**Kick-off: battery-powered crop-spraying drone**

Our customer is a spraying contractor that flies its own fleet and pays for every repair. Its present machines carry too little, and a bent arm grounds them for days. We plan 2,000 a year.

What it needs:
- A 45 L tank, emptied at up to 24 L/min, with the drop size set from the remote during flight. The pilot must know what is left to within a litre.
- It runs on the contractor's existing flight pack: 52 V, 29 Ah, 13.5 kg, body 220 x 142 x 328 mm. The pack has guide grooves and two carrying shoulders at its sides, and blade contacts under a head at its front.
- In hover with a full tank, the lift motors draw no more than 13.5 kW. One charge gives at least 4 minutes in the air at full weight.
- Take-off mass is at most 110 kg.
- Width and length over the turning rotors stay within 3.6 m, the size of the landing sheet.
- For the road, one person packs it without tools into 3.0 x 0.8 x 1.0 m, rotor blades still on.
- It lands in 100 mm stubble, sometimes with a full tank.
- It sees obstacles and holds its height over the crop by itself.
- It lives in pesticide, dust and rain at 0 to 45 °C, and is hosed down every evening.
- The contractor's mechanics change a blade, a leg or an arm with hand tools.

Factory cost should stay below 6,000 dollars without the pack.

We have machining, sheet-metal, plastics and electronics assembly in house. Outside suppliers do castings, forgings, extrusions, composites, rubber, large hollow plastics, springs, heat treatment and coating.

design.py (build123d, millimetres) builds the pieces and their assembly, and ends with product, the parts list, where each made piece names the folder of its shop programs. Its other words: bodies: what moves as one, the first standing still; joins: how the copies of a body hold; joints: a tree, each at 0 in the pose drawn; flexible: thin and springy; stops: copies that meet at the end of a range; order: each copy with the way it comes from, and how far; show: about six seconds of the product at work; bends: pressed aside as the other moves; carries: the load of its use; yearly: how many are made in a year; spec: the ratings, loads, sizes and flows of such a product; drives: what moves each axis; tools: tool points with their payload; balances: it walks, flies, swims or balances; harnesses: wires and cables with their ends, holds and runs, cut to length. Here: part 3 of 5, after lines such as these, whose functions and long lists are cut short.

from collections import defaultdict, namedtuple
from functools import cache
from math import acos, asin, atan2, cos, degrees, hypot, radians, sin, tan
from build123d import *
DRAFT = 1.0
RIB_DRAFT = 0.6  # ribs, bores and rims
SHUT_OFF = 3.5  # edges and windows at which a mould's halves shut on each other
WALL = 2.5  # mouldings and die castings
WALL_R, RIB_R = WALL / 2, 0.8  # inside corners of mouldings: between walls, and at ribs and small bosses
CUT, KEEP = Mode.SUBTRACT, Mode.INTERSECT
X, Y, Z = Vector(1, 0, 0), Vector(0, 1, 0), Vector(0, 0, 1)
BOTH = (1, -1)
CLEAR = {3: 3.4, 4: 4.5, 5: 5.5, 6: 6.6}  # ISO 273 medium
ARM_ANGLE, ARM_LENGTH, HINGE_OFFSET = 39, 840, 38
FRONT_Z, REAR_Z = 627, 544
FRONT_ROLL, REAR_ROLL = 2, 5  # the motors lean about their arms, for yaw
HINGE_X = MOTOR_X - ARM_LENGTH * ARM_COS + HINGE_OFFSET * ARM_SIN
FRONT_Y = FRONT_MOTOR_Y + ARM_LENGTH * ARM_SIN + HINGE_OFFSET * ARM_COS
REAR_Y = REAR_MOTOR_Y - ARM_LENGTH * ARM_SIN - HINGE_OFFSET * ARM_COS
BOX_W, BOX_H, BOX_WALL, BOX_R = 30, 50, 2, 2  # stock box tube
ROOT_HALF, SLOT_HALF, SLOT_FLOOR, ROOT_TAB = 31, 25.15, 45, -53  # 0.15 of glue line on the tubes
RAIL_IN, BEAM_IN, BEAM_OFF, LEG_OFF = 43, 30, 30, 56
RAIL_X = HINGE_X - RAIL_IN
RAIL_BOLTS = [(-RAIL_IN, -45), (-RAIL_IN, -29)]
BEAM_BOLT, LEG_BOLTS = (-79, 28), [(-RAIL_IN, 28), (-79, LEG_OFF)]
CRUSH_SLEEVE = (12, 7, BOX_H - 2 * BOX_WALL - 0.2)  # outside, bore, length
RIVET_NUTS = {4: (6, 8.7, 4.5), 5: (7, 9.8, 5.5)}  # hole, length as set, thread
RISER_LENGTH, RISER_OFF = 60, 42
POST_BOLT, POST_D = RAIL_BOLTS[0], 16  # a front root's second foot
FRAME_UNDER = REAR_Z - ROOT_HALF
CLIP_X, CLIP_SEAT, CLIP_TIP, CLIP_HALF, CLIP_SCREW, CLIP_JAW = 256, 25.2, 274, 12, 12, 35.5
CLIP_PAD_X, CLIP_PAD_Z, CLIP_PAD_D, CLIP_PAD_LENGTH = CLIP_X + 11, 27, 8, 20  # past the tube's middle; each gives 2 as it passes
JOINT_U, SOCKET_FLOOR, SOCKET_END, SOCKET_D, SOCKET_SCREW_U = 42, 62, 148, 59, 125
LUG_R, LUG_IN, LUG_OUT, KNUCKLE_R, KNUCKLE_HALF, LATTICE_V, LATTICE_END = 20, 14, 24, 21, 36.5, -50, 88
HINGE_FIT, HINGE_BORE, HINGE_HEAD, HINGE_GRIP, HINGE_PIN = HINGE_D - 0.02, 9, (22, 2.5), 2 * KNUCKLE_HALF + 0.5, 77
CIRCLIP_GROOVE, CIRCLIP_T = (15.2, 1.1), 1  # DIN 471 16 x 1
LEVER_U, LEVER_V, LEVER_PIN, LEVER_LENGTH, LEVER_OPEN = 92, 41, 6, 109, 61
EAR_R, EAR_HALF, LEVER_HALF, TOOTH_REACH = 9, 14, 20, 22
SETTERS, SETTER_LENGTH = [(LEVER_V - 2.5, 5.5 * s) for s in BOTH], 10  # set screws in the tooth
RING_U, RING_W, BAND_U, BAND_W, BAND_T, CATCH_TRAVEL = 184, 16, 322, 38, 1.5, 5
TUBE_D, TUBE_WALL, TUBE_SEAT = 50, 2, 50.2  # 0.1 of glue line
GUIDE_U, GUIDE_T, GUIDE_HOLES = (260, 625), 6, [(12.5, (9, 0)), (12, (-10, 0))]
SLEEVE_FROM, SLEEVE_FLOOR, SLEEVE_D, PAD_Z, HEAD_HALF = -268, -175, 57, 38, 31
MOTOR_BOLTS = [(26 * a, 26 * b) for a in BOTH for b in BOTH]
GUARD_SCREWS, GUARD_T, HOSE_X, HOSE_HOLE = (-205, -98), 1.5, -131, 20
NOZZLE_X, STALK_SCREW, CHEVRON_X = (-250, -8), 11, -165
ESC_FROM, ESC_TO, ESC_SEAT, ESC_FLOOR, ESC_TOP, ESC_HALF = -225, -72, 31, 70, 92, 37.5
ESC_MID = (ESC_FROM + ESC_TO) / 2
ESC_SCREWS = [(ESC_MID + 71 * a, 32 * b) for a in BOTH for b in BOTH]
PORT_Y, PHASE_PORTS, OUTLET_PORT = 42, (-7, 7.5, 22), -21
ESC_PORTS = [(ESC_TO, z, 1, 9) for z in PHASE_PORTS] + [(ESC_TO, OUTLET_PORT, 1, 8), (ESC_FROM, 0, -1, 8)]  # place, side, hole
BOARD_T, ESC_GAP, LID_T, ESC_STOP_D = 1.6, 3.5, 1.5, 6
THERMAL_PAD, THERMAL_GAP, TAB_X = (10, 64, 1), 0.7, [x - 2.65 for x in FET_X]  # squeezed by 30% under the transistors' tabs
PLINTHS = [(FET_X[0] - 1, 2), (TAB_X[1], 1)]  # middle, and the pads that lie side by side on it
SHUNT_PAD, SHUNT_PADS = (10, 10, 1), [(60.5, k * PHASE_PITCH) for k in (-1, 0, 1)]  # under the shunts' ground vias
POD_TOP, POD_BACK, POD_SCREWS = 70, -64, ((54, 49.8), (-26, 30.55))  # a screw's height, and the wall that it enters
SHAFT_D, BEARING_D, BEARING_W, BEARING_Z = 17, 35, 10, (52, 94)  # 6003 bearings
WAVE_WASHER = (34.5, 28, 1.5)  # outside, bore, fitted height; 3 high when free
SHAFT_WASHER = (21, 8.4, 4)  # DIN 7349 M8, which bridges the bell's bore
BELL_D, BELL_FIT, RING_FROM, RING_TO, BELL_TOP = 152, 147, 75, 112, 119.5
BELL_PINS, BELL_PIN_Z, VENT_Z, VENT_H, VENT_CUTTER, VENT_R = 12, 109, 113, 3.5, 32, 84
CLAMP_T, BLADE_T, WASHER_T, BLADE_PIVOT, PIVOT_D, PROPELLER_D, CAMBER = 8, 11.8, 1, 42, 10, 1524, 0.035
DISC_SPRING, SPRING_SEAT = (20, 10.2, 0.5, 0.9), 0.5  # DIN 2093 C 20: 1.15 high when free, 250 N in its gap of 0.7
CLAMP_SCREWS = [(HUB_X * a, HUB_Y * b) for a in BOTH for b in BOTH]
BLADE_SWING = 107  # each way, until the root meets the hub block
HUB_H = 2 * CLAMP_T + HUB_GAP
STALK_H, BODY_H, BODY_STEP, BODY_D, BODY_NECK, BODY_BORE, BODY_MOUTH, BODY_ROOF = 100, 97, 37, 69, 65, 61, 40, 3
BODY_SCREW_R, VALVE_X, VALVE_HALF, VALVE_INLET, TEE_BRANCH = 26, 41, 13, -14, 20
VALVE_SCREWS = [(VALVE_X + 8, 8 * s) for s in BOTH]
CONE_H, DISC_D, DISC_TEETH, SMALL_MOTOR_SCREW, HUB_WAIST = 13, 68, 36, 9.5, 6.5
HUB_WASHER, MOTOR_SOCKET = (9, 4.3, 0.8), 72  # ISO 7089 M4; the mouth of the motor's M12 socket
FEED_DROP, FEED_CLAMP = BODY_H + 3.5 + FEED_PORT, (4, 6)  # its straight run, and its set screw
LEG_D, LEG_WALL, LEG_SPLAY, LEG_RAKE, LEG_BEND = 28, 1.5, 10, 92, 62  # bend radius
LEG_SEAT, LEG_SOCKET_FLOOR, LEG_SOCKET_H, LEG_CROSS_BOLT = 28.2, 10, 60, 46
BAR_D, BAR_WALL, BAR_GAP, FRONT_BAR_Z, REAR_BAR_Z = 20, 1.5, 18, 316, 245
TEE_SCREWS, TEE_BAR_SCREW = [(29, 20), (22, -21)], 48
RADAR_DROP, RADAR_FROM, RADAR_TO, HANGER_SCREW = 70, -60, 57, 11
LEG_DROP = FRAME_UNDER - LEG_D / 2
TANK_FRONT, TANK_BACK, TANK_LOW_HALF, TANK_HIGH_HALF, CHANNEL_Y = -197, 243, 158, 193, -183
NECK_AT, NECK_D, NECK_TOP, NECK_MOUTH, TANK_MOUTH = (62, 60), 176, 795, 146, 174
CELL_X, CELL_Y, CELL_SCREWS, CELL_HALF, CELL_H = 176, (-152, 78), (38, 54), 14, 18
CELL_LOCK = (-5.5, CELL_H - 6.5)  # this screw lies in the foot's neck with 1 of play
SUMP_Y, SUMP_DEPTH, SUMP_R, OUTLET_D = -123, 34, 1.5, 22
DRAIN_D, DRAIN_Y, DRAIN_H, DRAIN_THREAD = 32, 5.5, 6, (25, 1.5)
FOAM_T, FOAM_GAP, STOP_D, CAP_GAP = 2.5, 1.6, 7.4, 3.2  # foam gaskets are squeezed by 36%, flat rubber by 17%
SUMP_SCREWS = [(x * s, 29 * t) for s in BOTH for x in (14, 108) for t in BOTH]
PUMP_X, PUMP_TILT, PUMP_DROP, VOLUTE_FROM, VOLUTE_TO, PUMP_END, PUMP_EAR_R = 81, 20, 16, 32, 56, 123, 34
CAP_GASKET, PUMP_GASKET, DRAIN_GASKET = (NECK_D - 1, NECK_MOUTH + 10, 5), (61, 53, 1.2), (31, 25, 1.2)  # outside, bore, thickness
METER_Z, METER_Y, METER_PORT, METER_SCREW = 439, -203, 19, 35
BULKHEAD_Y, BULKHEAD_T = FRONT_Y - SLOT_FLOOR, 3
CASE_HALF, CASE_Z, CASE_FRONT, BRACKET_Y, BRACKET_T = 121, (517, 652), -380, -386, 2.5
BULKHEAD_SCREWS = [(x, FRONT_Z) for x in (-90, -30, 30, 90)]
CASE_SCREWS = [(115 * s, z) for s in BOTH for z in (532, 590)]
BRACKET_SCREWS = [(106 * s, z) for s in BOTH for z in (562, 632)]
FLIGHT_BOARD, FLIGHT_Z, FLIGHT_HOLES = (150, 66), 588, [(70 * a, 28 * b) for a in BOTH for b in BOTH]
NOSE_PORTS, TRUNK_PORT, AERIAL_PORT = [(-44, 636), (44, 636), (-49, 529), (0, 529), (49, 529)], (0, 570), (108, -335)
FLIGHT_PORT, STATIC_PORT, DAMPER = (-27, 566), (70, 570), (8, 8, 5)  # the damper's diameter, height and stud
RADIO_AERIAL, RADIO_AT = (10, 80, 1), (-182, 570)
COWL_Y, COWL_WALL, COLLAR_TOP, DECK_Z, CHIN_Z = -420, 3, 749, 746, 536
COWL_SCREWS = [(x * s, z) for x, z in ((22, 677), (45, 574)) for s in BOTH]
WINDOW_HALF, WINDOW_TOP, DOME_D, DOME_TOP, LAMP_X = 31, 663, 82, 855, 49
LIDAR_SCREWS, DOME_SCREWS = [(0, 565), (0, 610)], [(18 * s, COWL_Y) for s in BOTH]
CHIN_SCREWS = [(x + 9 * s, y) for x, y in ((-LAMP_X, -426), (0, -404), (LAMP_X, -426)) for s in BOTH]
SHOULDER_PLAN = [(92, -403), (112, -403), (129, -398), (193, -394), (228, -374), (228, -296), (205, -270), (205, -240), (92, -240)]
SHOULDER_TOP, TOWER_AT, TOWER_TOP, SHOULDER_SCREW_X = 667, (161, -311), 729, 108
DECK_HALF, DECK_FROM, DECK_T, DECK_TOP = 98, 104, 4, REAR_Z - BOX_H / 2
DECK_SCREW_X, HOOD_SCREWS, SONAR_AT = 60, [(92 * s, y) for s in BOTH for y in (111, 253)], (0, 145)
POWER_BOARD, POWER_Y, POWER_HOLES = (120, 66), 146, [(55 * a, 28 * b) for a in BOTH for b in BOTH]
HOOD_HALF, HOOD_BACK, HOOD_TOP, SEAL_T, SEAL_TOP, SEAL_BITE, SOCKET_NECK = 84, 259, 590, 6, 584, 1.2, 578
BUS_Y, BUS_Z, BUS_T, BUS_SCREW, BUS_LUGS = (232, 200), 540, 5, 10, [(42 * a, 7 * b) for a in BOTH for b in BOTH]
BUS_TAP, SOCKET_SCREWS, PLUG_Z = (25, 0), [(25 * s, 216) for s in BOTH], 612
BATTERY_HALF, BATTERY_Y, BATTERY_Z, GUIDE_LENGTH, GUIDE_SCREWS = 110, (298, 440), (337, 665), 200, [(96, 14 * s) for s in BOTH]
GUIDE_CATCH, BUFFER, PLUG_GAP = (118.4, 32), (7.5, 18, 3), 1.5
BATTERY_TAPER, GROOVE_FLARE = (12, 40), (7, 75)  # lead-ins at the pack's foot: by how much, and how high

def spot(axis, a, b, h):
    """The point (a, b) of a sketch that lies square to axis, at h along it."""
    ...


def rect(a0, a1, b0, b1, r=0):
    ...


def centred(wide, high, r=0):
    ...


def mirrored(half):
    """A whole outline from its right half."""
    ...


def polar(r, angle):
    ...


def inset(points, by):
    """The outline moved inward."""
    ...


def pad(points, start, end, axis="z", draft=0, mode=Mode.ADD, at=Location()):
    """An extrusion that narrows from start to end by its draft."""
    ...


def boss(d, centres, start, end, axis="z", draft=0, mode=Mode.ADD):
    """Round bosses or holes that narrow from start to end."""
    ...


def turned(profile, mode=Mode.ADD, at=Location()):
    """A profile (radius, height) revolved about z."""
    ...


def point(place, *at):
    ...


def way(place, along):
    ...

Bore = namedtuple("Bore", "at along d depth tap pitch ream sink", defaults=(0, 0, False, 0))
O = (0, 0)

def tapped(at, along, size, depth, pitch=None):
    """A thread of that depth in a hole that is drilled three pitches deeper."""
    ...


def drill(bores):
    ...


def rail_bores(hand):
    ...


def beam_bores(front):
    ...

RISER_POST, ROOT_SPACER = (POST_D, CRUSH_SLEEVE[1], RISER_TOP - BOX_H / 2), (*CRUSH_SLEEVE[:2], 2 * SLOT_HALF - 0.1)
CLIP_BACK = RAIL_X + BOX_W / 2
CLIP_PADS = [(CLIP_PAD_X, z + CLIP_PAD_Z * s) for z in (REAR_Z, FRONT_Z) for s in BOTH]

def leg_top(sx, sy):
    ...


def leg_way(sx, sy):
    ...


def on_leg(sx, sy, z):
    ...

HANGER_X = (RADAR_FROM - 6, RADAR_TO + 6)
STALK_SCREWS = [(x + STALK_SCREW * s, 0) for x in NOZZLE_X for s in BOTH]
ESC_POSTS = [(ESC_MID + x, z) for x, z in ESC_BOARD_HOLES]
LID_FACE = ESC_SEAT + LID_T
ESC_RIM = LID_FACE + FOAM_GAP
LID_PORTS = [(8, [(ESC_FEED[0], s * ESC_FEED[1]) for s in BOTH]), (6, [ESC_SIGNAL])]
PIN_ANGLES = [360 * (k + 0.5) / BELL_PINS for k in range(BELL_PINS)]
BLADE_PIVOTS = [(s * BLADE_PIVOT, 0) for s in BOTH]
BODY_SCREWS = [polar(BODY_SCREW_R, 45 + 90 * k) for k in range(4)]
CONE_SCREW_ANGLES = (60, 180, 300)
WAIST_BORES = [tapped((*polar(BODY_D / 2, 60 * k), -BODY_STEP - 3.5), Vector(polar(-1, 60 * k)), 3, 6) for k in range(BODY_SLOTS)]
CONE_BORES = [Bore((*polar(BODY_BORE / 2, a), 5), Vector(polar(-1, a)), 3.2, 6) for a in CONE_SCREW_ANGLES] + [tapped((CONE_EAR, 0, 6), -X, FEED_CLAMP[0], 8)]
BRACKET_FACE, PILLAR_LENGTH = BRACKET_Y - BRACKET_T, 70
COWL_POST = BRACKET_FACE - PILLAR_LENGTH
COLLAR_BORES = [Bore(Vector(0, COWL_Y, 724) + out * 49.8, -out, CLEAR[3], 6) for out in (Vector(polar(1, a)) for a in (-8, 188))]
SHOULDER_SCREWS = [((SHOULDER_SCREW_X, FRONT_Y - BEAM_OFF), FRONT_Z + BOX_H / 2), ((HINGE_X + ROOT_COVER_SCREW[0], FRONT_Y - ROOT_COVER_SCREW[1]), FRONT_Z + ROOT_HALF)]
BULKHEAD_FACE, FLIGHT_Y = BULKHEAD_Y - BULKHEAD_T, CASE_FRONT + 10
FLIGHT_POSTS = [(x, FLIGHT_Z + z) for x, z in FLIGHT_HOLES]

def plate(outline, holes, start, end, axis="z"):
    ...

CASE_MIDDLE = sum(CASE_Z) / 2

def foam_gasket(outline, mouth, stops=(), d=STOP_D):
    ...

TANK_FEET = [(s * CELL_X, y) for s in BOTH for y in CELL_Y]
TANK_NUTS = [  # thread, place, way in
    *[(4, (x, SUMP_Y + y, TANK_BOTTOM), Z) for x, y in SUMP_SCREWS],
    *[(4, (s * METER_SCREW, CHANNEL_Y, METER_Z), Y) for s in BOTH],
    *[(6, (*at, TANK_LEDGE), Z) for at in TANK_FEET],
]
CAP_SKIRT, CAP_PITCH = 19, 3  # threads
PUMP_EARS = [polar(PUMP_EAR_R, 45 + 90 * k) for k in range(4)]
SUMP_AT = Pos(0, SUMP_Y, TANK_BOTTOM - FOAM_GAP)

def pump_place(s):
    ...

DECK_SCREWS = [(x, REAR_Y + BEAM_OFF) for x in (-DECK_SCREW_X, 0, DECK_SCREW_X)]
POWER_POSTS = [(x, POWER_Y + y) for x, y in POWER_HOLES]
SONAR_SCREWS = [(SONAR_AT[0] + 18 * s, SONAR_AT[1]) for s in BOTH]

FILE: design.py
HOOD_PLAN, HOOD_RIM = rect(-HOOD_HALF, HOOD_HALF, DECK_FROM + 1, HOOD_BACK, 6), DECK_TOP + FOAM_GAP
HOOD_MIDDLE, SEAL_X = (DECK_FROM + 1 + HOOD_BACK) / 2, HOOD_HALF - 1.5
HOOD_SEAL = centred(2 * HOOD_HALF + 6, HOOD_BACK - DECK_FROM + 1, 7)
HOOD_MOUTH = inset(HOOD_SEAL, 7.5)
SIDE_SEAL, BACK_SEAL = [(118, HOOD_RIM), (248, HOOD_RIM), (245, SEAL_TOP, 2), (121, SEAL_TOP, 2)], mirrored([(43, HOOD_RIM), (40, SEAL_TOP, 2)])
SOCKET_SEAL = [*BACK_SEAL, (-35, HOOD_RIM), (-35, SOCKET_NECK), (35, SOCKET_NECK), (35, HOOD_RIM)]


def seal_holes(s):
    """Diameter and place of each cable in the seal on that side."""
    holes = {f"{pole} {end}": (6.2, (y + t * BUS_LUGS[0][1], BUS_Z + BUS_T + 4)) for pole, y in zip(("plus", "minus"), BUS_Y) for end, t in (("front", -1), ("rear", 1))}
    holes |= {"signal front": (3.5, (128, 565)), "cell front": (3, (140, 563)), "cell rear": (3, (152, 563)), "signal rear": (3.5, (221, 562)), "branch": (6, (137, 575)), "sensor": (3.5, (157, 574))}
    return holes | ({"flight": (5, (174, 574))} if s < 0 else {})


@cache
def make_cable_seal(s):
    """Each cable goes in through a knife cut from the edge, which the hood's wedge closes. Without the cuts"""
    with BuildPart() as seal:
        plate(SIDE_SEAL, [(d, [at]) for d, at in seal_holes(s).values()], -SEAL_T / 2, SEAL_T / 2, "x")
    return seal.part


@cache
def make_socket_seal():
    with BuildPart() as seal:
        pad(SOCKET_SEAL, -SEAL_T / 2, SEAL_T / 2, "y")
    return seal.part


@cache
def make_hood_gasket():
    return foam_gasket(HOOD_SEAL, HOOD_MOUTH)


def hood_room():
    """The inside of the hood, with the notches that wedge onto its three seals."""
    side, back = ([(a, z if r else HOOD_RIM - 1, r) for a, z, r in inset(seal, SEAL_BITE)] for seal in (SIDE_SEAL, BACK_SEAL))
    with BuildPart() as room:
        pad(inset(HOOD_PLAN, WALL), HOOD_RIM, HOOD_TOP - WALL, draft=DRAFT)
        fillet(room.edges().group_by(Axis.Z)[-1], WALL_R)
        pad(side, -HOOD_HALF - 4, HOOD_HALF + 4, "x")
        pad(back, HOOD_BACK - 8, HOOD_BACK + 4, "y")
        pad(inset(HOOD_PLAN, -3.5), HOOD_RIM - 1, HOOD_TOP, draft=SHUT_OFF, mode=KEEP)
    return room.part


@cache
def make_power_hood():
    """Shuts in the bus bars and the power board, on a gasket and three rubber seals"""
    with BuildPart() as hood:
        pad(HOOD_PLAN, HOOD_RIM, HOOD_TOP, draft=DRAFT)
        fillet(hood.edges().group_by(Axis.Z)[-1], WALL_R + WALL)
        for y in {y for _, y in HOOD_SCREWS}:
            pad(rect(-DECK_HALF, DECK_HALF, y - 5, y + 5, 3), HOOD_RIM, HOOD_RIM + 3, draft=2)
        add(hood_room(), mode=CUT)
        boss(STOP_D, HOOD_SCREWS, HOOD_RIM, DECK_TOP, draft=3)  # these set the gasket's squeeze
        for end in (DECK_TOP, HOOD_RIM + 3):
            boss(CLEAR[4], HOOD_SCREWS, HOOD_RIM, end, draft=-DRAFT, mode=CUT)
    return hood.part


@cache
def make_feed_fuse():
    """Its tab lies under the tap's screw on the plus bar"""
    with BuildPart() as fuse:
        plate(rect(-5, 5, -6, 7), [(5.3, [O])], 0, 1)
        pad([(6, 1), (12, 1), (12, 10), (28, 10), (28, 28), (6, 28)], -6, 6, "x")
    return fuse.part


BUS_OUTLINE, BUS_HOLES = rect(-49, 49, -14, 14, 3), [(CLEAR[6], [(BUS_SCREW * s, 0) for s in BOTH])]
BUS_BORES = [tapped((*at, BUS_T), -Z, 5, 8) for at in [*BUS_LUGS, BUS_TAP]]


@cache
def make_bus_bar():
    with BuildPart() as bar:
        plate(BUS_OUTLINE, BUS_HOLES, 0, BUS_T)
        drill(BUS_BORES)
    return bar.part


BUS_SCREWS = [(BUS_SCREW * s, y) for y in BUS_Y for s in BOTH]
PLUG_BLADES = [rect(s * x - 1.5, s * x + 1.5, 266, 288) for s in BOTH for x in (9, 19, 29)]


@cache
def make_battery_socket():
    """Three tapered blades a pole, on a carrier that floats by 1.5 each way. It carries none of the pack's weight."""
    beam, over = REAR_Y + BEAM_OFF - BOX_W / 2, DECK_TOP + BOX_H
    with BuildPart() as socket:
        pad([(184, DECK_TOP), (251, DECK_TOP), (251, HOOD_RIM), (beam, HOOD_RIM), (beam, over), (291, over), (291, PLUG_Z), (263, PLUG_Z), (263, SOCKET_NECK), (250, SOCKET_NECK), (250, BUS_Z), (184, BUS_Z)], -35, 35, "x")
        pad(centred(100, 2), BUS_Z, BUS_Z + 13, at=Pos(0, sum(BUS_Y) / 2))  # parts the poles
        for blade in PLUG_BLADES:
            pad(blade, PLUG_Z, PLUG_Z + 19)
            pad(blade, PLUG_Z + 19, PLUG_Z + 23, draft=15)
        for s in BOTH:
            pad(rect(18 * s, 35 * s, 184, 251), BUS_Z, BUS_Z - 4, mode=CUT)
        boss(6, BUS_SCREWS, BUS_Z, BUS_Z - 10, mode=CUT)
        boss(5, SOCKET_SCREWS, DECK_TOP, DECK_TOP + 10, mode=CUT)
    return socket.part


GUIDE_Y, GUIDE_TOP = REAR_Y + SLOT_FLOOR, REAR_Z + GUIDE_LENGTH / 2
GUIDE_OUTLINE = [(86, 0), (122, 0), (122, 3), (113.5, 6), (113.5, 20), (GUIDE_CATCH[0], 23), (GUIDE_CATCH[0], 41), (113.5, 44), (104.5, 44), (104.5, 41), (110.4, 41), (110.4, 3), (86, 3)]
GUIDE_BORES = [Bore((x, 0, z), Y, CLEAR[5], 6) for x, z in GUIDE_SCREWS] + [tapped((*GUIDE_CATCH, 0), -X, 8, 11, 1.0)]


@cache
def make_battery_guide():
    with BuildPart() as guide:
        pad(GUIDE_OUTLINE, -GUIDE_LENGTH / 2, GUIDE_LENGTH / 2)
        drill(GUIDE_BORES)
    return guide.part


@cache
def make_battery_buffer():
    with BuildPart() as buffer:
        pad(centred(*BUFFER[:2], 1), 0, BUFFER[2])
    return buffer.part


@cache
def make_battery():
    """It stands by two shoulders on the guides. Its tapered foot finds them, and lifts the catch."""
    (front, back), (bottom, top) = BATTERY_Y, BATTERY_Z
    with BuildPart() as battery:
        pad(rect(-BATTERY_HALF, BATTERY_HALF, front, back, 10), bottom, top)
        chamfer(battery.edges().group_by(Axis.Z)[-1], 6)
        pad(rect(-50, 50, 250, front + 12, 6), PLUG_Z + PLUG_GAP, top - 8)
        pad(rect(-120, 120, GUIDE_Y + 20, GUIDE_Y + 40.5, 2), GUIDE_TOP + BUFFER[2], top - 6)
        pad(mirrored([(75, top - 1), (62, top + 42, 12)]), 355, 381, "y")
        pad(mirrored([(56, top), (49, top + 27, 6)]), 355, 381, "y", mode=CUT)
        for blade in PLUG_BLADES:
            pad(inset(blade, -0.05), PLUG_Z, PLUG_Z + 26, mode=CUT)
            pad(inset(blade, -2), PLUG_Z + PLUG_GAP, PLUG_Z + PLUG_GAP + 4, draft=26, mode=CUT)
        (taper, rise), (flare, reach), (near, far) = BATTERY_TAPER, GROOVE_FLARE, (GUIDE_Y + 40.7, GUIDE_Y + 44.3)
        groove = [(near - flare, bottom), (far + flare, bottom), (far + flare, bottom + rise), (far, bottom + reach), (far, top), (near, top), (near, bottom + reach), (near - flare, bottom + rise)]
        for s in BOTH:
            pad(groove, s * 104, s * 112, "x", mode=CUT)
            pad([(s * (BATTERY_HALF - taper), bottom), (s * BATTERY_HALF, bottom), (s * BATTERY_HALF, bottom + rise)], front, far + flare, "y", mode=CUT)
            for y in (355, 392):
                pad(rect(s * 106, s * 112, y, y + 26), bottom + 28, top - 40, mode=CUT)
        boss(5, (GUIDE_Y + GUIDE_CATCH[1], REAR_Z), BATTERY_HALF, BATTERY_HALF - 6, "x", mode=CUT)
        for x in range(-84, 85, 14):  # cooling grooves
            pad(rect(x - 3, x + 3, back - 4, back), bottom + 28, top - 40, mode=CUT)
            pad(rect(x - 2, x + 2, front + 10, back - 10), bottom, bottom + 2, mode=CUT)
    return battery.part


@cache
def make_radar():
    with BuildPart() as radar:
        turned([(0, RADAR_FROM), (46, RADAR_FROM), (46, RADAR_FROM + 5), (44, RADAR_FROM + 5), (44, RADAR_FROM + 8), (47, RADAR_FROM + 8), (47, RADAR_FROM + 22), (42, RADAR_FROM + 30), (41.5, RADAR_TO, 3), (0, RADAR_TO)], at=Rot(0, 90, 0))
        boss(6, [polar(48, 18 * k + 9) for k in range(20)], RADAR_FROM + 8, RADAR_FROM + 13, "x", mode=CUT)
        for x, s in ((RADAR_FROM, 1), (RADAR_TO, -1)):
            boss(3, [(HANGER_SCREW * t, 0) for t in BOTH], x, x + 8 * s, "x", mode=CUT)
    return radar.part


@cache
def make_sonar():
    with BuildPart() as sonar:
        pad(rect(-24, 24, -14, 14, 4), 0, -12)
        boss(22, O, -12, -20)
        boss(3, [(18 * s, 0) for s in BOTH], 0, -8, mode=CUT)
    return sonar.part


# Standard parts

HEADS = {"ISO7380": {3: (5.7, 1.65), 4: (7.6, 2.2), 5: (9.5, 2.75), 6: (10.5, 3.3)}, "ISO4762": {5: (8.5, 5), 6: (10, 6), 8: (13, 8)}, "TAPPING": {2.9: (5.5, 2.4), 3.5: (6.6, 2.9), 4.2: (8, 3.5)}}
NUTS = {4: (7, 5), 5: (8, 6.2), 6: (10, 7), 8: (13, 9.2), 20: (24, 6)}  # across flats, height


def hexagon(across):
    return [polar(across / 2 / cos(radians(30)), 60 * k) for k in range(6)]


@cache
def make_screw(kind, d, length):
    across, high = HEADS[kind][d]
    crown = [(across / 2, high)] if kind == "ISO4762" else [(across / 2, 0.3 * high), (0.27 * across, high)]
    with BuildPart() as screw:
        turned([(0, -length), (d / 2, -length), (d / 2, 0), (across / 2, 0), *crown, (0, high)])
        pad(hexagon(0.6 * d), high, 0.4 * high, mode=CUT)
    return screw.part


@cache
def make_nut(d):
    with BuildPart() as nut:
        plate(hexagon(NUTS[d][0]), [(d, O)], 0, NUTS[d][1])
    return nut.part


ISO7379 = {6: (5, 9.5, 10, 4.5), 10: (8, 13, 16, 7)}  # thread, its length, head, its height


@cache
def make_shoulder_screw(d, length):
    size, reach, head, high = ISO7379[d]
    r = d / 2 - 0.02
    with BuildPart() as screw:
        turned([(0, -reach), (size / 2, -reach), (size / 2, 0), (r, 0), (r, length), (head / 2, length), (head / 2, length + high, 0.8), (0, length + high)])
        pad(hexagon(d / 2), length + high, length + 0.4 * high, mode=CUT)
    return screw.part


@cache
def make_set_screw(d, length):
    with BuildPart() as screw:
        turned([(0, -length), (d / 2 - 0.6, -length), (d / 2, 0.6 - length), (d / 2, 0), (0, 0)])
        pad(hexagon(d / 2), 0, -d / 2, mode=CUT)
    return screw.part


@cache
def make_circlip():
    r = CIRCLIP_GROOVE[0] / 2
    with BuildPart() as clip:
        boss(2 * r + 3.6, (0, -0.4), 0, CIRCLIP_T)
        plate(rect(-4.2, 4.2, r - 2, r + 3.7, 1.5), [(2 * r, [O]), (1.7, [(2.3 * s, r + 1.7) for s in BOTH])], 0, CIRCLIP_T)
        pad(rect(-0.5, 0.5, 0, r + 4), 0, CIRCLIP_T, mode=CUT)
    return clip.part


@cache
def make_rivet_nut(size):
    """At its set length, without the collar that folds out behind the wall"""
    hole, length, threaded = RIVET_NUTS[size]
    with BuildPart() as nut:
        turned([(size / 2, -length), (hole / 2, -length), (hole / 2, -0.6), (hole / 2 + 0.6, 0), (size / 2 + 0.3, 0), (size / 2 + 0.3, threaded - length), (size / 2, threaded - length)])
    return nut.part


@cache
def make_flanged(d, bore, length, flange, floor=0):
    """Bushes and closed rivet nuts: a flange 1 thick on z = 0, and the body below."""
    with BuildPart() as bush:
        turned([(0, -length), (d / 2, -length), (d / 2, 0), (flange / 2, 0), (flange / 2, 1), (0, 1)])
        boss(bore, O, 1, floor - length, mode=CUT)
    return bush.part


@cache
def make_grommet(hole, bore, sheet):
    r = hole / 2
    with BuildPart() as grommet:
        turned([(bore / 2, -sheet - 1.5), (r + 0.5, -sheet - 1.5), (r + 0.5, -sheet), (r + 0.3, -sheet), (r + 0.3, 0), (r + 2.5, 0), (r + 2, 2), (bore / 2, 2)])
    return grommet.part


@cache
def make_spring_pin():
    with BuildPart() as pin:
        turned(rect(0.9, 1.5, 0, 6))
        pad(rect(-0.18, 0.18, 0, 2), 0, 6, mode=CUT)
    return pin.part


@cache
def make_pad():
    with BuildPart() as roller:
        boss(CLIP_PAD_D, O, -CLIP_PAD_LENGTH / 2, CLIP_PAD_LENGTH / 2)
    return roller.part


@cache
def make_thermal_pad(size):
    with BuildPart() as sheet:
        pad(centred(*size[:2]), 0, size[2])
    return sheet.part


HEXAGON_STANDOFF_M = 3  # thread, major diameter
HEXAGON_STANDOFF_L = 12  # length
HEXAGON_STANDOFF_AF = 5.5  # width across flats
HEXAGON_STANDOFF_DEPTH = 6.0  # thread depth from each end; half of L where it runs right through


def make_hexagon_standoff_standoff():
    up = (Align.CENTER, Align.CENTER, Align.MIN)
    with BuildPart() as standoff:
        Cylinder(0.59 * HEXAGON_STANDOFF_AF, HEXAGON_STANDOFF_L, align=up)
        chamfer(standoff.edges().filter_by(GeomType.CIRCLE), 0.08 * HEXAGON_STANDOFF_AF)  # turned ends, which cut the hexagon's corners
        with BuildSketch():
            RegularPolygon(HEXAGON_STANDOFF_AF / 2, 6, major_radius=False, rotation=30)
        extrude(amount=HEXAGON_STANDOFF_L, mode=Mode.INTERSECT)
        with Locations((0, 0, 0), (0, 0, HEXAGON_STANDOFF_L - HEXAGON_STANDOFF_DEPTH)):
            Cylinder(HEXAGON_STANDOFF_M / 2, HEXAGON_STANDOFF_DEPTH, align=up, mode=Mode.SUBTRACT)  # threads, at their major diameter
    return standoff.part


@cache
def make_pillar():
    with BuildPart() as pillar:
        pad(hexagon(5.5), 0, PILLAR_LENGTH)
        boss(3, O, 0, -8)
        boss(3, O, PILLAR_LENGTH, PILLAR_LENGTH - 8, mode=CUT)
    return pillar.part


@cache
def make_catch_body():
    with BuildPart() as body:
        boss(8, O, 0, -8)
        pad(hexagon(10), 0, 4)
        boss(4.06, O, -8, 4, mode=CUT)
    return body.part


@cache
def make_catch_knob():
    with BuildPart() as knob:
        turned([(0, -8 - CATCH_TRAVEL), (1.4, -8 - CATCH_TRAVEL), (2, -7 - CATCH_TRAVEL), (2, 4), (4.5, 4), (4, 12), (7, 15, 1), (7, 22, 2), (0, 22)])
    return knob.part


# Layout: where each copy stands, on which body, and at which step it goes in

PLACES, BODIES, JOINS, JOINTS, STOPS, DRIVES, ORDER = defaultdict(list), defaultdict(list, frame=[]), [], [], [], [], []
BENCHES, WHERE = [ORDER], {}
OVER = Rot(180, 0, 0)


def copy_of(piece, place, body="frame"):
    PLACES[piece].append(place)
    name = f"{piece}-{len(PLACES[piece])}"
    BODIES[body].append(name)
    WHERE[name] = place
    return name


def step(names, come=None, travel=60, **more):
    BENCHES[-1].append({"put": names, **({"from": list(come), "travel": travel} if come and BENCHES[-1] else {}), **more})

def fit(piece, place, body="frame", come=Z, travel=60, to=None, by=None):
    """One copy, which comes from the side that come names in its own coordinates."""
    name = copy_of(piece, place, body)
    step([name], way(place, come), travel)
    if to:
        JOINS.append([name, to, by])
    return name


def fit_all(piece, places, body="frame", travel=45):
    names = [copy_of(piece, place, body) for place in places]
    step(names, way(places[0], Z), travel)
    return names


def fit_unit(fixed, moving, place, bodies, come=Z, travel=60):
    names = [copy_of(piece, place, body) for piece, body in zip((fixed, moving), bodies)]
    step(names, way(place, come), travel)
    return names


def seat(at, out):
    return Plane(at, z_dir=out).location


def screws(size, centres, h, axis="z", side=1, on=Location(), body="frame"):
    """Screws whose heads bear on the plane at h, on that side of it. Those in metal without a lock nut get threadlocker."""
    length = float(size.rpartition("x")[2]) if "x" in size else 12
    return fit_all(size, [on * seat(spot(axis, *c, h), spot(axis, 0, 0, side)) for c in centres], body, length + 2)


def begin():
    BENCHES.append([])


def finish(name, come, travel):
    steps = BENCHES.pop()
    BENCHES[-1].append({"group": name, "steps": steps})
    step(["@" + name], come, travel)


def joint(name, kind, on, place, axis=Z, **more):
    JOINTS.append({"name": name, "type": kind, "on": on, "moves": name, "at": list(place.position), "axis": list(way(place, axis)), **more})


class Corner:
    """An arm's frames. In root, arm and tip, y is the latch's side; in motor, z is up."""

    def __init__(self, n, sx, sy):
        self.n, self.sx, self.sy, self.hand, self.rear, self.body = n, sx, sy, sx * sy, sy > 0, f"arm {n}"
        y, z, roll = (REAR_Y, REAR_Z, REAR_ROLL) if self.rear else (FRONT_Y, FRONT_Z, FRONT_ROLL)
        self.root = Plane((sx * HINGE_X, y, z), x_dir=X * sx, z_dir=Z * self.hand).location
        self.arm = self.root * Rot(0, 0, ARM_ANGLE) * Pos(0, HINGE_OFFSET)
        self.roll, self.tube = roll * self.hand, f"Arm tube {'rear' if self.rear else 'front'} {'R' if sx > 0 else 'L'}"
        self.tip = self.arm * Pos(ARM_LENGTH, 0) * Rot(self.roll, 0, 0)
        self.motor = self.tip if self.hand > 0 else self.tip * OVER
        reach = CLIP_X - CLIP_SEAT + TUBE_D / 2 + 0.3 - HINGE_X
        self.fold = round(ARM_ANGLE + degrees(atan2(abs(y), reach) + asin(HINGE_OFFSET / hypot(y, reach))), 2)


CORNERS = [Corner(1, 1, -1), Corner(2, -1, -1), Corner(3, -1, 1), Corner(4, 1, 1)]


SIDE_RAILS = {1: "Side rail R", -1: "Side rail L"}
CABLE_SEALS = {1: "Cable seal R", -1: "Cable seal L"}


def lay_tube(piece, place, bores, along, come, travel):
    """A box tube with its rivet nuts, and a sleeve for each bolt that clamps through it."""
    begin()
    tube = fit(piece, place)
    for b in bores:
        if b.sink:
            size = next(size for size, nut in RIVET_NUTS.items() if nut[0] == b.d)
            fit(f"Rivet nut M{size}", place * seat(b.at, -b.along), travel=15, to=tube, by="crimp")
        elif b.d == CLEAR[6]:
            fit("Crush sleeve", place * Pos(*b.at[:2], -CRUSH_SLEEVE[2] / 2), come=along * along.dot(Vector(b.at)), to=tube, by="glue")
    finish(tube.lower(), way(place, come), travel)
    return tube


def lay_frame():
    """Bonded in a jig, and bolted."""
    beam, rails, roots = lay_tube("Rear beam", Pos(0, REAR_Y + BEAM_OFF, REAR_Z), beam_bores(False), X, Z, 60), {}, []
    for c in CORNERS[2:]:
        root = fit("Hinge root", c.root, come=Y, travel=110, to=beam, by="glue")
        rails[c.sx] = lay_tube(SIDE_RAILS[c.sx], Pos(c.sx * RAIL_X, 0, REAR_Z), rail_bores(c.sx), Y, -Y, 60)
        JOINS.append([rails[c.sx], root, "glue"])
        screws("Cap screw M6x70", RAIL_BOLTS, c.hand * ROOT_HALF, side=c.hand, on=c.root)
        screws("Lock nut M6", RAIL_BOLTS, -c.hand * ROOT_HALF, side=-c.hand, on=c.root)
    for c in CORNERS[:2]:
        riser = fit("Riser", Pos(c.sx * RAIL_X, FRONT_Y - RISER_OFF, REAR_Z) * Rot(0, 0, 90 - 90 * c.sx), come=-Y * c.sx, travel=80, to=rails[c.sx], by="glue")
        fit("Riser post", Pos(c.sx * RAIL_X, FRONT_Y - POST_BOLT[1], REAR_Z + BOX_H / 2), to=rails[c.sx], by="glue")
        roots.append(fit("Hinge root", c.root, come=Z * c.hand, to=riser, by="glue"))
    beam = lay_tube("Front beam", Pos(0, FRONT_Y - BEAM_OFF, FRONT_Z) * Rot(0, 0, 180), beam_bores(True), X, -Y, 110)
    for c, root in zip(CORNERS, roots):
        JOINS.append([root, beam, "glue"])
        fit("Root spacer", c.root * Pos(*POST_BOLT, -ROOT_SPACER[2] / 2), come=-Y, travel=30, to=root, by="glue")
        screws("Tie bolt M6x150", [POST_BOLT], c.hand * ROOT_HALF, side=c.hand, on=c.root)
        screws("Lock nut M6", [(c.sx * RAIL_X, FRONT_Y - POST_BOLT[1])], DECK_TOP, side=-1)
    for c in CORNERS:
        screws("Cap screw M6x70" if c.rear else "Cap screw M6x75", [BEAM_BOLT], c.hand * ROOT_HALF, side=c.hand, on=c.root)
        screws("Lock nut M6", [O], -c.hand * (ROOT_HALF + 5 * (not c.rear)), side=-c.hand, on=c.root * Pos(*BEAM_BOLT) * Rot(0, 0, 30))
        for s in BOTH:
            bush = copy_of("Hinge bush", c.root * seat(Z * s * SLOT_HALF, -Z * s))
            step([bush], path=[list(way(c.root, -Z * s) * 12), list(way(c.root, X) * 70)])
            JOINS.append([bush, f"Hinge root-{(c.n + 1) % 4 + 1}", "press"])
    for s in BOTH:
        side = Rot(0, 0, 90 - 90 * s)
        clip = fit("Arm clip", side, come=X)
        fit_all("Tapping screw 4.2x16", [side * seat((CLIP_BACK - BOX_WALL, 0, REAR_Z + CLIP_SCREW * t), -X) for t in BOTH], travel=50)
        for x, z in CLIP_PADS:  # a folded arm squeezes past these
            fit("Clip pad", side * seat((x, 0, z), Y), travel=30, to=clip, by="press")


def lay_gear():
    for sx in BOTH:
        begin()
        fit("Leg loop", Pos(sx * RAIL_X, 0, FRAME_UNDER) * Rot(0, -sx * LEG_SPLAY, 0))
        for sy in BOTH:
            down = leg_way(sx, sy)
            place = Plane(leg_top(sx, sy), x_dir=(Y * sy).cross(down), z_dir=down).location
            fit("Leg socket A" if sx * sy > 0 else "Leg socket B", place, come=-Z, travel=70)
            screws("Screw M5x45", [(0, LEG_CROSS_BOLT)], -18.55 * sx * sy, "x", -sx * sy, place)
            screws("Lock nut M5", [(0, LEG_CROSS_BOLT)], 18.55 * sx * sy, "x", sx * sy, place)
        finish(f"leg {sx:+}", -Z, 60)
    for c in CORNERS:
        screws("Cap screw M6x75" if c.rear else "Tie bolt M6x160", LEG_BOLTS, c.hand * ROOT_HALF, side=c.hand, on=c.root)
        screws("Lock nut M6", [tuple(point(c.root, *at))[:2] for at in LEG_BOLTS], FRAME_UNDER - 5, side=-1)
    for sy, z in ((-1, FRONT_BAR_Z), (1, REAR_BAR_Z)):
        middle = Vector(0, on_leg(1, sy, z).Y, z)
        out = Vector(0, sy * LEG_DROP, LEG_RAKE).normalized()
        bar = Plane(middle, x_dir=X, z_dir=out).location
        if sy < 0:
            fit("Front crossbar", bar)
        else:
            begin()
            fit("Radar", Pos(middle - Z * RADAR_DROP))
            hangers = [Plane(middle + X * x, x_dir=Y * s, z_dir=X * s).location for x, s in ((RADAR_FROM, -1), (RADAR_TO, 1))]
            for place in hangers:
                fit("Radar hanger", place)
                screws("Screw M3x10", [(HANGER_SCREW * s, -RADAR_DROP) for s in BOTH], 3.5, on=place)
            fit("Rear crossbar", bar, come=X, travel=300)
            screws("Screw M4x35", [(x, z) for x in HANGER_X], middle.Y - 13.55, "y", -1)
            screws("Lock nut M4", [(x, z) for x in HANGER_X], middle.Y + 13.55, "y")
            finish("radar bar", out, 80)
        for sx in BOTH:
            for side in BOTH:
                place = Plane(on_leg(sx, sy, z), x_dir=-X * sx, z_dir=out * side * -sy).location
                fit("Tee half A" if way(place, Y).Z > 0 else "Tee half B", place, travel=30)
                if side > 0:
                    front = place
            for size, at, h in (("Screw M4x12", TEE_SCREWS, 3.2), ("Screw M4x35", [(TEE_BAR_SCREW, 0)], 13.5)):
                at = [(x, y if way(front, Y).Z > 0 else -y) for x, y in at]
                screws(size, at, h, on=front)
                screws("Lock nut M4", at, -h, side=-1, on=front)


def lay_supply():
    begin()
    deck = fit("Power deck", Pos())
    gasket = fit("Hood gasket", Pos(0, HOOD_MIDDLE, DECK_TOP), to=deck, by="glue")
    fit("Sonar", Pos(*SONAR_AT, DECK_TOP - DECK_T), come=-Z)
    screws("Screw M3x8", SONAR_SCREWS, DECK_TOP)
    fit_all("Standoff", [Pos(*at, DECK_TOP) for at in POWER_POSTS])
    screws("Screw M3x8", POWER_POSTS, DECK_TOP - DECK_T, side=-1)
    fit("Power board", Pos(0, POWER_Y, DECK_TOP + 12))
    screws("Screw M3x6", POWER_POSTS, DECK_TOP + 12 + BOARD_T)
    finish("power deck", -Z, 60)
    screws("Screw M5x16", DECK_SCREWS, DECK_TOP - DECK_T, side=-1)
    socket = fit("Battery socket", Pos(), travel=100)
    screws("Screw M5x10", SOCKET_SCREWS, DECK_TOP - DECK_T, side=-1)
    bars = fit_all("Bus bar", [Pos(0, y, BUS_Z) * Rot(0, 0, 90 + 90 * s) for y, s in zip(BUS_Y, BOTH)])
    screws("Cap screw M6x12", BUS_SCREWS, BUS_Z + BUS_T)
    fit("Feed fuse", Pos(-BUS_TAP[0], BUS_Y[0], BUS_Z + BUS_T) * Rot(0, 0, 180))
    for bar in bars:
        screws("Terminal screw M5x8", [*BUS_LUGS], BUS_T + 1, on=WHERE[bar])
        screws("Terminal screw M5x6", [BUS_TAP], BUS_T + 1, on=WHERE[bar])
    fit("Socket seal", Pos(0, HOOD_BACK - 1.5), travel=100, to=socket, by="glue")
    for s in BOTH:
        fit(CABLE_SEALS[s], Pos(s * SEAL_X, 0), to=gasket, by="glue")
        guide = fit("Battery guide", Pos(0, GUIDE_Y, REAR_Z) * Rot(0, 90 - 90 * s, 0), come=Y)
        screws("Screw M5x16", [(s * x, REAR_Z + z) for x, z in GUIDE_SCREWS], GUIDE_Y + 3, "y")
        fit("Battery buffer", Pos(s * (GUIDE_CATCH[0] - BUFFER[0] / 2), GUIDE_Y + GUIDE_CATCH[1], GUIDE_TOP), to=guide, by="glue")
        for y in CELL_Y:
            place = Pos(s * RAIL_X, y, REAR_Z + BOX_H / 2)
            fit("Load cell A" if s < 0 else "Load cell B", place)
            screws("Screw M5x30", [(0, along) for along in CELL_SCREWS], CELL_H, on=place)


def lay_arm(c):
    arm, along = c.body, Plane((0, 0, 0), x_dir=-Z, z_dir=X).location
    begin()
    mount = fit("Motor mount", c.tip, arm)
    lay_controller(c)
    tube = fit(c.tube, c.arm, arm, -X, 110, mount, "glue")  # over the leads and the hose, which hang out of the mount
    for u, s in zip(GUIDE_U[::-1], BOTH[::-1]):  # the hose passes the hinge below the leads, and reaches the tee from above
        fit("Cable guide", c.arm * Plane(X * u, x_dir=Z * s * c.hand, z_dir=X).location, arm, -Z, u, tube, "press")
    for s in (1,) if c.rear else BOTH:  # these pin the tube; under a rear arm, the inner stalk's screws do
        screws("Screw M5x16", STALK_SCREWS[:2], s * PAD_Z, side=s, on=c.motor, body=arm)
    fit("Arm band", c.arm * Pos(BAND_U - BAND_W / 2, 0) * along, arm, -Z, 300, tube, "glue")
    ring = fit("Keeper ring", c.arm * Pos(RING_U, 0) * along, arm, -Z, 150, tube, "glue")
    begin()
    socket = fit("Arm socket", c.arm, arm, to=tube, by="glue")
    for s in BOTH:
        fit("Lug bush", c.root * seat(Z * s * LUG_IN, Z * s), arm, travel=20, to=socket, by="press")
    finish(arm + " socket", way(c.arm, -X), 100)
    for s in BOTH:
        screws("Screw M5x8", [(SOCKET_SCREW_U, 0)], s * ROOT_HALF, side=s, on=c.arm, body=arm)
    setters = fit_all("Latch setter", [c.arm * seat((LEVER_U + TOOTH_REACH - SETTER_LENGTH, *at), -X) for at in SETTERS], arm, 15)
    finish(arm + " tube", way(c.arm, X), 130)
    up = Z * c.hand
    pin_at = c.root * seat(up * HINGE_GRIP / 2, -up)
    fit("Hinge pin", pin_at, come=-Z, travel=85)
    fit("Hinge circlip", pin_at * Pos(0, 0, HINGE_GRIP), travel=10)
    pivot, lever, catch = c.arm * Pos(LEVER_U, LEVER_V), f"lever {c.n}", f"catch {c.n}"
    root = f"Hinge root-{(c.n + 1) % 4 + 1}"
    handle = fit("Latch lever", pivot, lever, Y, 30)
    fit("Lever pin", pivot * seat(-up * LEVER_HALF, up), lever)
    fit("Lock nut M5", pivot * seat(-up * LEVER_HALF, -up), lever, travel=14)
    end = pivot * Pos(LEVER_LENGTH - 0.05, 0) * along
    _, knob = fit_unit("Catch body", "Catch knob", end, (lever, catch), travel=20)
    blades = {}
    for k in (c, CORNERS[4 - c.n]):  # both propellers of this side fold first
        blades |= {f"blade {2 * k.n - 1}": -90, f"blade {2 * k.n}": 90, f"rotor {k.n}": 90 - rotor_angle(k)}
    joint(arm, "hinge", "frame", c.root, -Z, range=[0, c.fold], after={catch: CATCH_TRAVEL, lever: LEVER_OPEN, **blades}, holds_by=[handle, setters[0]])
    joint(lever, "hinge", "frame", pivot, range=[0, LEVER_OPEN], after={catch: CATCH_TRAVEL}, holds_by=[knob, ring])
    joint(catch, "slide", lever, end, range=[0, CATCH_TRAVEL])
    STOPS.extend([{"joint": arm, "at": 0, "between": [socket, root]}, {"joint": arm, "at": c.fold, "between": [tube, f"Arm clip-{1 if c.sx > 0 else 2}"]},
                  {"joint": lever, "at": LEVER_OPEN, "between": [handle, root]}])


def rotor_angle(c):
    """From the arm to the first blade: the blades stand fore and aft."""
    return 90 - c.hand * ARM_ANGLE


def lay_motor(c):
    """Built, balanced and run on the bench, then bolted on from below."""
    arm, rotor, at = c.body, f"rotor {c.n}", c.motor
    spun = at * Rot(0, 0, rotor_angle(c))
    begin()
    base = fit("Motor base", at, arm)
    fit("Wave washer", at * Pos(0, 0, BEARING_Z[1] - WAVE_WASHER[2]), arm)
    rings = [fit_unit("Bearing outer ring", "Bearing inner ring", at * Pos(0, 0, BEARING_Z[1]), (arm, rotor))]
    fit("Bearing spacer", at * Pos(0, 0, BEARING_Z[0] + BEARING_W), rotor, -Z, 70)
    rings.append(fit_unit("Bearing outer ring", "Bearing inner ring", at * Pos(0, 0, BEARING_Z[0]), (arm, rotor), -Z))
    shaft = fit("Motor shaft", at, rotor, -Z, 90)
    JOINS.extend([[rings[1][0], base, "press"], *([inner, shaft, "press"] for _, inner in rings)])
    stator = fit("Stator", at, arm, to=base, by="glue")
    begin()
    bell = fit("Motor bell", spun, rotor)
    ring = fit("Rotor ring", spun, rotor, -Z, 20)
    for a in PIN_ANGLES:
        fit("Bell pin", spun * Rot(0, 0, a) * seat((BELL_D / 2 - 5.8, 0, BELL_PIN_Z), X), rotor, travel=10, to=ring, by="press")
    magnets = fit("Magnet ring", spun, rotor, -Z, 40, ring, "glue")
    finish(f"bell {c.n}", way(at, Z), 60)  # down a guide pin in the shaft's thread, with an anvil under the shaft's head
    JOINS.append([bell, shaft, "press"])
    fit("Shaft washer", at * Pos(0, 0, BELL_TOP), rotor)
    screws("Cap screw M8x16", [O], BELL_TOP + SHAFT_WASHER[2], on=at, body=rotor)
    finish(f"motor {c.n}", way(at, Z), 40)
    screws("Cap screw M5x90", MOTOR_BOLTS, -PAD_Z, side=-1, on=at, body=arm)
    joint(rotor, "hinge", arm, at)
    DRIVES.append({"joint": rotor, "by": [stator, magnets], "rated": 25, "peak": 40, "speed": 2200 * 6})


def board_place(c):
    return c.tip * Plane((ESC_MID, ESC_FLOOR - ESC_GAP, 0), x_dir=X, z_dir=-Y).location


def lay_controller(c):
    arm, at = c.body, c.tip
    begin()
    case = fit("Controller case", at, arm)
    for x, z, s, d in ESC_PORTS:
        blind = s < 0 and not c.rear
        fit(f"Blind grommet {d}" if blind else f"Grommet {d}", at * seat((x - s * (PORT_Y - ESC_RIM) * tan(radians(DRAFT)), PORT_Y, z), X * s), arm, travel=10, to=case, by="snap")
    for x, count in PLINTHS:
        for k in range(count):
            fit("Thermal pad", board_place(c) * Pos(x + THERMAL_PAD[0] * (k - (count - 1) / 2), 0, -THERMAL_GAP), arm, to=case, by="glue")
    for centre in SHUNT_PADS:
        fit("Shunt thermal pad", board_place(c) * Pos(*centre, -THERMAL_GAP), arm, to=case, by="glue")
    fit("Controller board", board_place(c), arm)
    screws("Screw M3x6", ESC_POSTS, ESC_FLOOR - ESC_GAP - BOARD_T, "y", -1, at, arm)
    BENCHES[-1][-1]["travel"] = 45
    begin()
    face = at * Plane((ESC_MID, LID_FACE, 0), x_dir=X, z_dir=-Y).location
    lid = fit("Controller lid", face, arm)
    fit("Controller gasket", face * Pos(0, 0, -FOAM_T), arm, -Z, 20, lid, "glue")
    for d, centres in LID_PORTS:
        for centre in centres:
            fit(f"Lid grommet {d}", face * Pos(*centre, LID_T), arm, travel=10, to=lid, by="snap")
    finish(f"lid {c.n}", way(face, Z), 30)
    finish(f"controller {c.n}", way(at, Y), 70)
    screws("Screw M3x12", ESC_SCREWS, 27.03, "y", -1, at, arm)


def lay_covers(c):
    arm, at = c.body, c.tip
    for s in BOTH:
        guard = fit("Controller guard", at * Pos(0, 0, s * (PAD_Z + GUARD_T / 2)), arm, Z * s, 12)
        screws("Screw M5x12", [(x, 0) for x in GUARD_SCREWS], s * (PAD_Z + GUARD_T), side=s, on=at, body=arm)
        if s == c.hand or not c.rear:
            fit("Blind grommet 20", at * seat((HOSE_X, 0, s * (PAD_Z + GUARD_T)), Z * s), arm, travel=12, to=guard, by="snap")
    for s in BOTH:
        fit("Pod shell A" if s > 0 else "Pod shell B", c.motor, arm, Y * s, 100)
        for z, wall in POD_SCREWS:
            screws("Screw M4x10", [(0, z)], s * (wall + WALL), "y", s, c.motor, arm)
            BENCHES[-1][-1]["travel"] = 60


def nozzle_place(c, k):
    return c.motor * Pos(NOZZLE_X[k], 0, -PAD_Z) * Rot(0, 0, 180 * k)


def lay_nozzles(c):
    arm, tee_at = c.body, c.motor * Pos(HOSE_X, 0, VALVE_INLET - PAD_Z)
    begin()
    tee, valves = fit("Hose tee", tee_at, arm), []
    for k, s in enumerate((-1, 1)):
        at = nozzle_place(c, k)
        link = fit("Spray pipe", tee_at * seat(X * 12 * s, X * s), arm, travel=20, to=tee, by="press")  # push-in collets here and at the valves
        valves.append(fit("Solenoid valve", at * Pos(VALVE_X, 0, 3.5 - STALK_H), arm, -X, 20, link, "press"))
        fit("Nozzle stalk", at, arm, -X, 60)
        screws("Screw M3x10", VALVE_SCREWS, -STALK_H, side=-1, on=at, body=arm)
    finish(f"stalks {c.n}", way(c.motor, -Z), 40)
    for k, valve in enumerate(valves):
        at, disc = nozzle_place(c, k), f"disc {2 * c.n - 5 + k}"
        screws(("Screw M5x20", "Screw M5x12")[k], [(STALK_SCREW * s, 0) for s in BOTH], -3, side=-1, on=at, body=arm)
        BENCHES[-1][-1]["travel"] = 120
        begin()
        body = fit("Nozzle body", at * Pos(0, 0, -STALK_H), arm)
        for b in WAIST_BORES:
            fit("Screw M3x4", WHERE[body] * seat(b.at, -b.along), arm, travel=8)
        finish(f"body {disc}", way(at, -Z), 60)
        screws("Tapping screw 2.9x13", BODY_SCREWS, -STALK_H - BODY_ROOF, side=-1, on=at, body=arm)
        BENCHES[-1][-1]["travel"] = 120
        foot = at * Pos(0, 0, -STALK_H - BODY_H)
        motor = foot * Pos(0, 0, WALL - CONE_H)
        begin()
        fit("Nozzle cone", foot, arm)
        unit = fit_unit("Nozzle motor", "Nozzle rotor", motor, (arm, disc))
        screws("Screw M3x8", [(0, s * SMALL_MOTOR_SCREW) for s in BOTH], -CONE_H, side=-1, on=foot, body=arm)
        finish(f"cone {disc}", way(at, -Z), 70)
        for a in CONE_SCREW_ANGLES:
            screws("Screw M3x8", [(0, 5)], BODY_D / 2, "x", on=foot * Rot(0, 0, a), body=arm)
        fit("Feed pipe", foot * Pos(VALVE_X, 0, FEED_DROP), arm, -Z, 135, valve, "press")  # the push-in port's toothed collet grips it
        fit("Feed clamp screw", foot * seat(CONE_BORES[-1].at, X), arm, travel=10)
        fit("Spray disc", motor * Pos(0, 0, -17), disc, -Z, 30)
        screws("Washer M4", [O], -17, side=-1, on=motor, body=disc)
        screws("Lock nut M4", [O], -17 - HUB_WASHER[2], side=-1, on=motor, body=disc)
        joint(disc, "hinge", arm, motor)
        DRIVES.append({"joint": disc, "by": unit, "rated": 0.12, "peak": 0.3, "speed": 12000 * 6})


def lay_clamp(name, place, rotor, up):
    """Its two thrust washers are bonded on, so that the blades slide on the lined faces."""
    begin()
    clamp = fit("Blade clamp", place, rotor)
    for p in BLADE_PIVOTS:
        fit("Blade washer", place * Pos(*p, CLAMP_T if up > 0 else -WASHER_T), rotor, Z * up, 10, clamp, "glue")
    finish(name, way(place, Z), 60)


def lay_propeller(c):
    rotor, at = f"rotor {c.n}", c.motor * Rot(0, 0, rotor_angle(c)) * Pos(0, 0, BELL_TOP)
    lay_clamp(f"lower clamp {c.n}", at, rotor, 1)
    fit("Hub block", at * Pos(0, 0, HUB_H / 2), rotor)
    for k in (0, 1):
        pivot, body = at * Rot(0, 0, 180 * k) * Pos(BLADE_PIVOT, 0), f"blade {2 * c.n - 1 + k}"
        blade = fit("Blade CCW" if c.hand > 0 else "Blade CW", pivot * Pos(0, 0, CLAMP_T + WASHER_T + BLADE_T / 2), body)
        spring = fit("Disc spring", pivot * Pos(0, 0, CLAMP_T + WASHER_T + BLADE_T - SPRING_SEAT), rotor)
        joint(body, "hinge", rotor, pivot, range=[-BLADE_SWING, BLADE_SWING], holds_by=[spring, blade])
    lay_clamp(f"upper clamp {c.n}", at * Pos(0, 0, HUB_H - CLAMP_T), rotor, -1)
    screws("Cap screw M5x40", CLAMP_SCREWS, HUB_H, on=at, body=rotor)
    fit_all("Blade bolt", [at * Pos(*p) for p in BLADE_PIVOTS], rotor)


def radio_place():
    """On the drafted inside of the left shoulder's front wall."""
    (x, z), lean = RADIO_AT, radians(RIB_DRAFT)
    a, b = (Vector(-p[0], p[1], z) for p in inset(SHOULDER_PLAN, WALL - 1.4 + (z - 510) * tan(lean))[2:4])
    along = (b - a).normalized()
    return Plane(a + along * ((x - a.X) / along.X), x_dir=along, z_dir=along.cross(Z) * cos(lean) - Z * sin(lean)).location


def lay_nose():
    bulkhead = fit("Bulkhead", Pos(), come=-Y)
    screws("Screw M5x16", BULKHEAD_SCREWS, BULKHEAD_FACE, "y", -1)
    fit("Case gasket", Plane((0, BULKHEAD_FACE, CASE_MIDDLE), x_dir=X, z_dir=-Y).location, to=bulkhead, by="glue")
    fit("Grommet 20", seat(spot("y", *TRUNK_PORT, BULKHEAD_Y), Y), travel=20, to=bulkhead, by="snap")
    fit("Grommet 12", seat(spot("y", *FLIGHT_PORT, BULKHEAD_Y), Y), travel=20, to=bulkhead, by="snap")
    fit("Static vent", seat(spot("y", *STATIC_PORT, BULKHEAD_Y), Y), travel=20, to=bulkhead, by="snap")  # the barometer's way to the open air
    begin()
    case = fit("Computer case", Pos())
    for at in NOSE_PORTS:
        fit("Grommet 12", seat(spot("y", *at, CASE_FRONT), -Y), travel=15, to=case, by="snap")
    for s in BOTH:
        fit("Grommet 12", Pos(s * AERIAL_PORT[0], AERIAL_PORT[1], CASE_Z[1] - 0.6), travel=15, to=case, by="snap")
    fit_all("Board damper", [seat(spot("y", *at, FLIGHT_Y), Y) for at in FLIGHT_POSTS], travel=80)
    fit("Flight board", Plane((0, FLIGHT_Y + DAMPER[1], FLIGHT_Z), x_dir=-X, z_dir=Y).location, travel=80)
    screws("Screw M3x6", FLIGHT_POSTS, FLIGHT_Y + DAMPER[1] + BOARD_T, "y")
    BENCHES[-1][-1]["travel"] = 80
    begin()
    fit("Sensor bracket", Pos())
    fit("Dome sensor", Pos())
    screws("Screw M4x10", DOME_SCREWS, DECK_Z - BRACKET_T, side=-1)
    for s in BOTH:
        fit_unit("Head lamp", "Lamp lens", Pos(s * LAMP_X, CHIN_SCREWS[0][1], CHIN_Z), ("frame", "frame"), -Z)
    fit("Camera", Pos(0, CHIN_SCREWS[2][1], CHIN_Z), come=-Z)
    screws("Screw M3x8", CHIN_SCREWS, CHIN_Z + BRACKET_T)
    fit("Forward lidar", Pos(), come=-Y, travel=80)
    screws("Screw M4x10", LIDAR_SCREWS, BRACKET_Y, "y")
    begin()
    fit("Nose cowl", Pos())
    fit_all("Pillar", [seat(spot("y", *at, COWL_POST), Y) for at in COWL_SCREWS])
    finish("cowl", -Y, 120)
    screws("Screw M3x8", COWL_SCREWS[2:], BRACKET_Y, "y")
    for b in COLLAR_BORES:
        fit("Screw M3x10", seat(b.at, -b.along), travel=12)
    finish("sensors", -Y, 60)
    screws("Screw M4x10", BRACKET_SCREWS, BRACKET_FACE, "y", -1)
    finish("nose", -Y, 60)
    screws("Screw M4x10", CASE_SCREWS, BULKHEAD_Y, "y")
    for s in BOTH:
        begin()
        cover = fit("Shoulder cover R" if s > 0 else "Shoulder cover L", Pos())
        fit("Satellite aerial", Pos(s * TOWER_AT[0], TOWER_AT[1], TOWER_TOP - WALL), come=-Z, travel=220, to=cover, by="glue")
        if s < 0:
            fit("Radio aerial", radio_place(), travel=15, to=cover, by="glue")
        finish(f"shoulder {s:+}", Z, 160)
        for ((x, y), z), size in zip(SHOULDER_SCREWS, ("Screw M4x12", "Screw M4x10")):
            screws(size, [(s * x, y)], z + WALL)
            BENCHES[-1][-1]["travel"] = 30
    fit("Cowl tail", Pos(), come=Y, travel=80)
    screws("Screw M3x10", COWL_SCREWS[:2], BRACKET_Y + WALL, "y")
    BENCHES[-1][-1]["travel"] = 90


def lay_tank():
    begin()
    tank = fit("Tank", Pos())
    fit("Filler neck", Pos(*NECK_AT), to=tank, by="weld")
    for size, at, along in TANK_NUTS:
        fit("Closed rivet nut" + " M6" * (size == 6), seat(at, -along), travel=30, to=tank, by="crimp")
    for at in TANK_FEET:
        fit("Tank foot", Pos(*at, DECK_TOP + BOX_H + CELL_H), come=-Z, travel=20)
    fit("Sump gasket", SUMP_AT * Pos(0, 0, (FOAM_GAP - FOAM_T) / 2), come=-Z)
    begin()
    sump = fit("Sump", SUMP_AT)
    for n, s in enumerate(BOTH, 1):
        at, body = pump_place(s), f"impeller {n}"
        motor = at * Pos(0, 0, VOLUTE_TO + 1)
        fit("Pump volute", at, to=sump, by="weld")
        fit("Pump gasket", at * Pos(0, 0, VOLUTE_TO))
        begin()
        unit = fit_unit("Pump motor", "Pump rotor", motor, ("frame", body))
        fit("Impeller", motor * Pos(0, 0, -1.5) * OVER, body)
        screws("Washer M4", [O], -14.5, side=-1, on=motor, body=body)
        screws("Lock nut M4", [O], -14.5 - HUB_WASHER[2], side=-1, on=motor, body=body)
        finish(f"pump {n}", way(at, Z), 40)
        screws("Tapping screw 2.9x13", PUMP_EARS, 3, on=motor)
        joint(body, "hinge", "frame", motor, -Z)
        DRIVES.append({"joint": body, "by": unit, "rated": 0.18, "peak": 0.4, "speed": 8000 * 6})
    finish("sump", -Z, 60)
    screws("Sealing screw M4x12", SUMP_SCREWS, -3, side=-1, on=SUMP_AT)
    drain = SUMP_AT * Pos(0, DRAIN_Y, -SUMP_DEPTH - DRAIN_H - 1)
    fit("Drain gasket", drain, come=-Z, travel=20)
    fit("Strainer", drain, come=-Z, travel=55)
    finish("tank", Z, 500)
    BENCHES[-1][-1] = {"put": ["@tank"], "path": [[0, 0, 300], [0, 80, 0], [0, 0, 400]]}
    for s in BOTH:
        screws("Screw M5x25", [(y + CELL_LOCK[0], DECK_TOP + BOX_H + CELL_LOCK[1]) for y in CELL_Y], s * (RAIL_X + CELL_HALF), "x", s)
    meter = fit("Flow meter", Pos(), come=-Y, travel=40)
    screws("Screw M4x10", [(s * METER_SCREW, METER_Z) for s in BOTH], CHANNEL_Y - 4, "y", -1)
    for n, side in enumerate("RL", 1):
        hose = copy_of("Pump hose " + side, Pos())
        step([hose], in_place="threaded")
        JOINS.extend([[hose, f"Pump volute-{n}", "press"], [hose, meter, "press"]])  # over a barb, with the collar clamped behind it
    neck = Pos(*NECK_AT, NECK_TOP)
    fit("Filler sieve", neck, to="Filler neck-1", by="rests")
    fit("Cap gasket", neck * Pos(0, 0, (CAP_GAP - CAP_GASKET[2]) / 2))
    cap = fit("Tank cap", neck * Pos(0, 0, CAP_GAP), "tank cap")
    fit("Vent valve", neck * Pos(0, 0, CAP_GAP + 10), "tank cap", to=cap, by="snap")
    joint("tank cap", "screw", "frame", neck, pitch=CAP_PITCH, range=[0, 2400], comes_out=True)


lay_frame()
lay_gear()
lay_supply()
for corner in CORNERS:
    lay_arm(corner)
    lay_motor(corner)
    lay_covers(corner)
    if corner.rear:
        lay_nozzles(corner)
    else:
        fit("Arm lamp", corner.motor * Pos(NOZZLE_X[1], 0, -PAD_Z), corner.body, -Z, 30)
        screws("Screw M5x12", STALK_SCREWS[2:], -PAD_Z - 3, side=-1, on=corner.motor, body=corner.body)
lay_nose()
fit("Power hood", Pos(), travel=100)
screws("Screw M4x10", HOOD_SCREWS, HOOD_RIM + 3)
lay_tank()
for corner in CORNERS:
    lay_propeller(corner)
fit("Battery", Pos(), "battery", travel=340)
BATTERY_CATCH = seat((GUIDE_CATCH[0], GUIDE_Y + GUIDE_CATCH[1], REAR_Z), X)
fit_unit("Catch body", "Catch knob", BATTERY_CATCH, ("frame", "battery catch"), travel=20)
joint("battery catch", "slide", "frame", BATTERY_CATCH, range=[0, CATCH_TRAVEL])
joint("battery", "slide", "frame", Pos(0, BATTERY_Y[0], PLUG_Z), range=[0, 340], after={"battery catch": CATCH_TRAVEL}, comes_out=True, holds_by="hand")  # lowered by its handle onto the buffers, where the catch drops in
STOPS.append({"joint": "battery", "at": 0, "between": ["Battery-1", "Battery buffer-1"]})

# One side folds before the other, its front arm first: so the centre of mass stays well inside the skids' ends.
FOLDING, STOWED = [CORNERS[k] for k in (0, 3, 1, 2)], {}
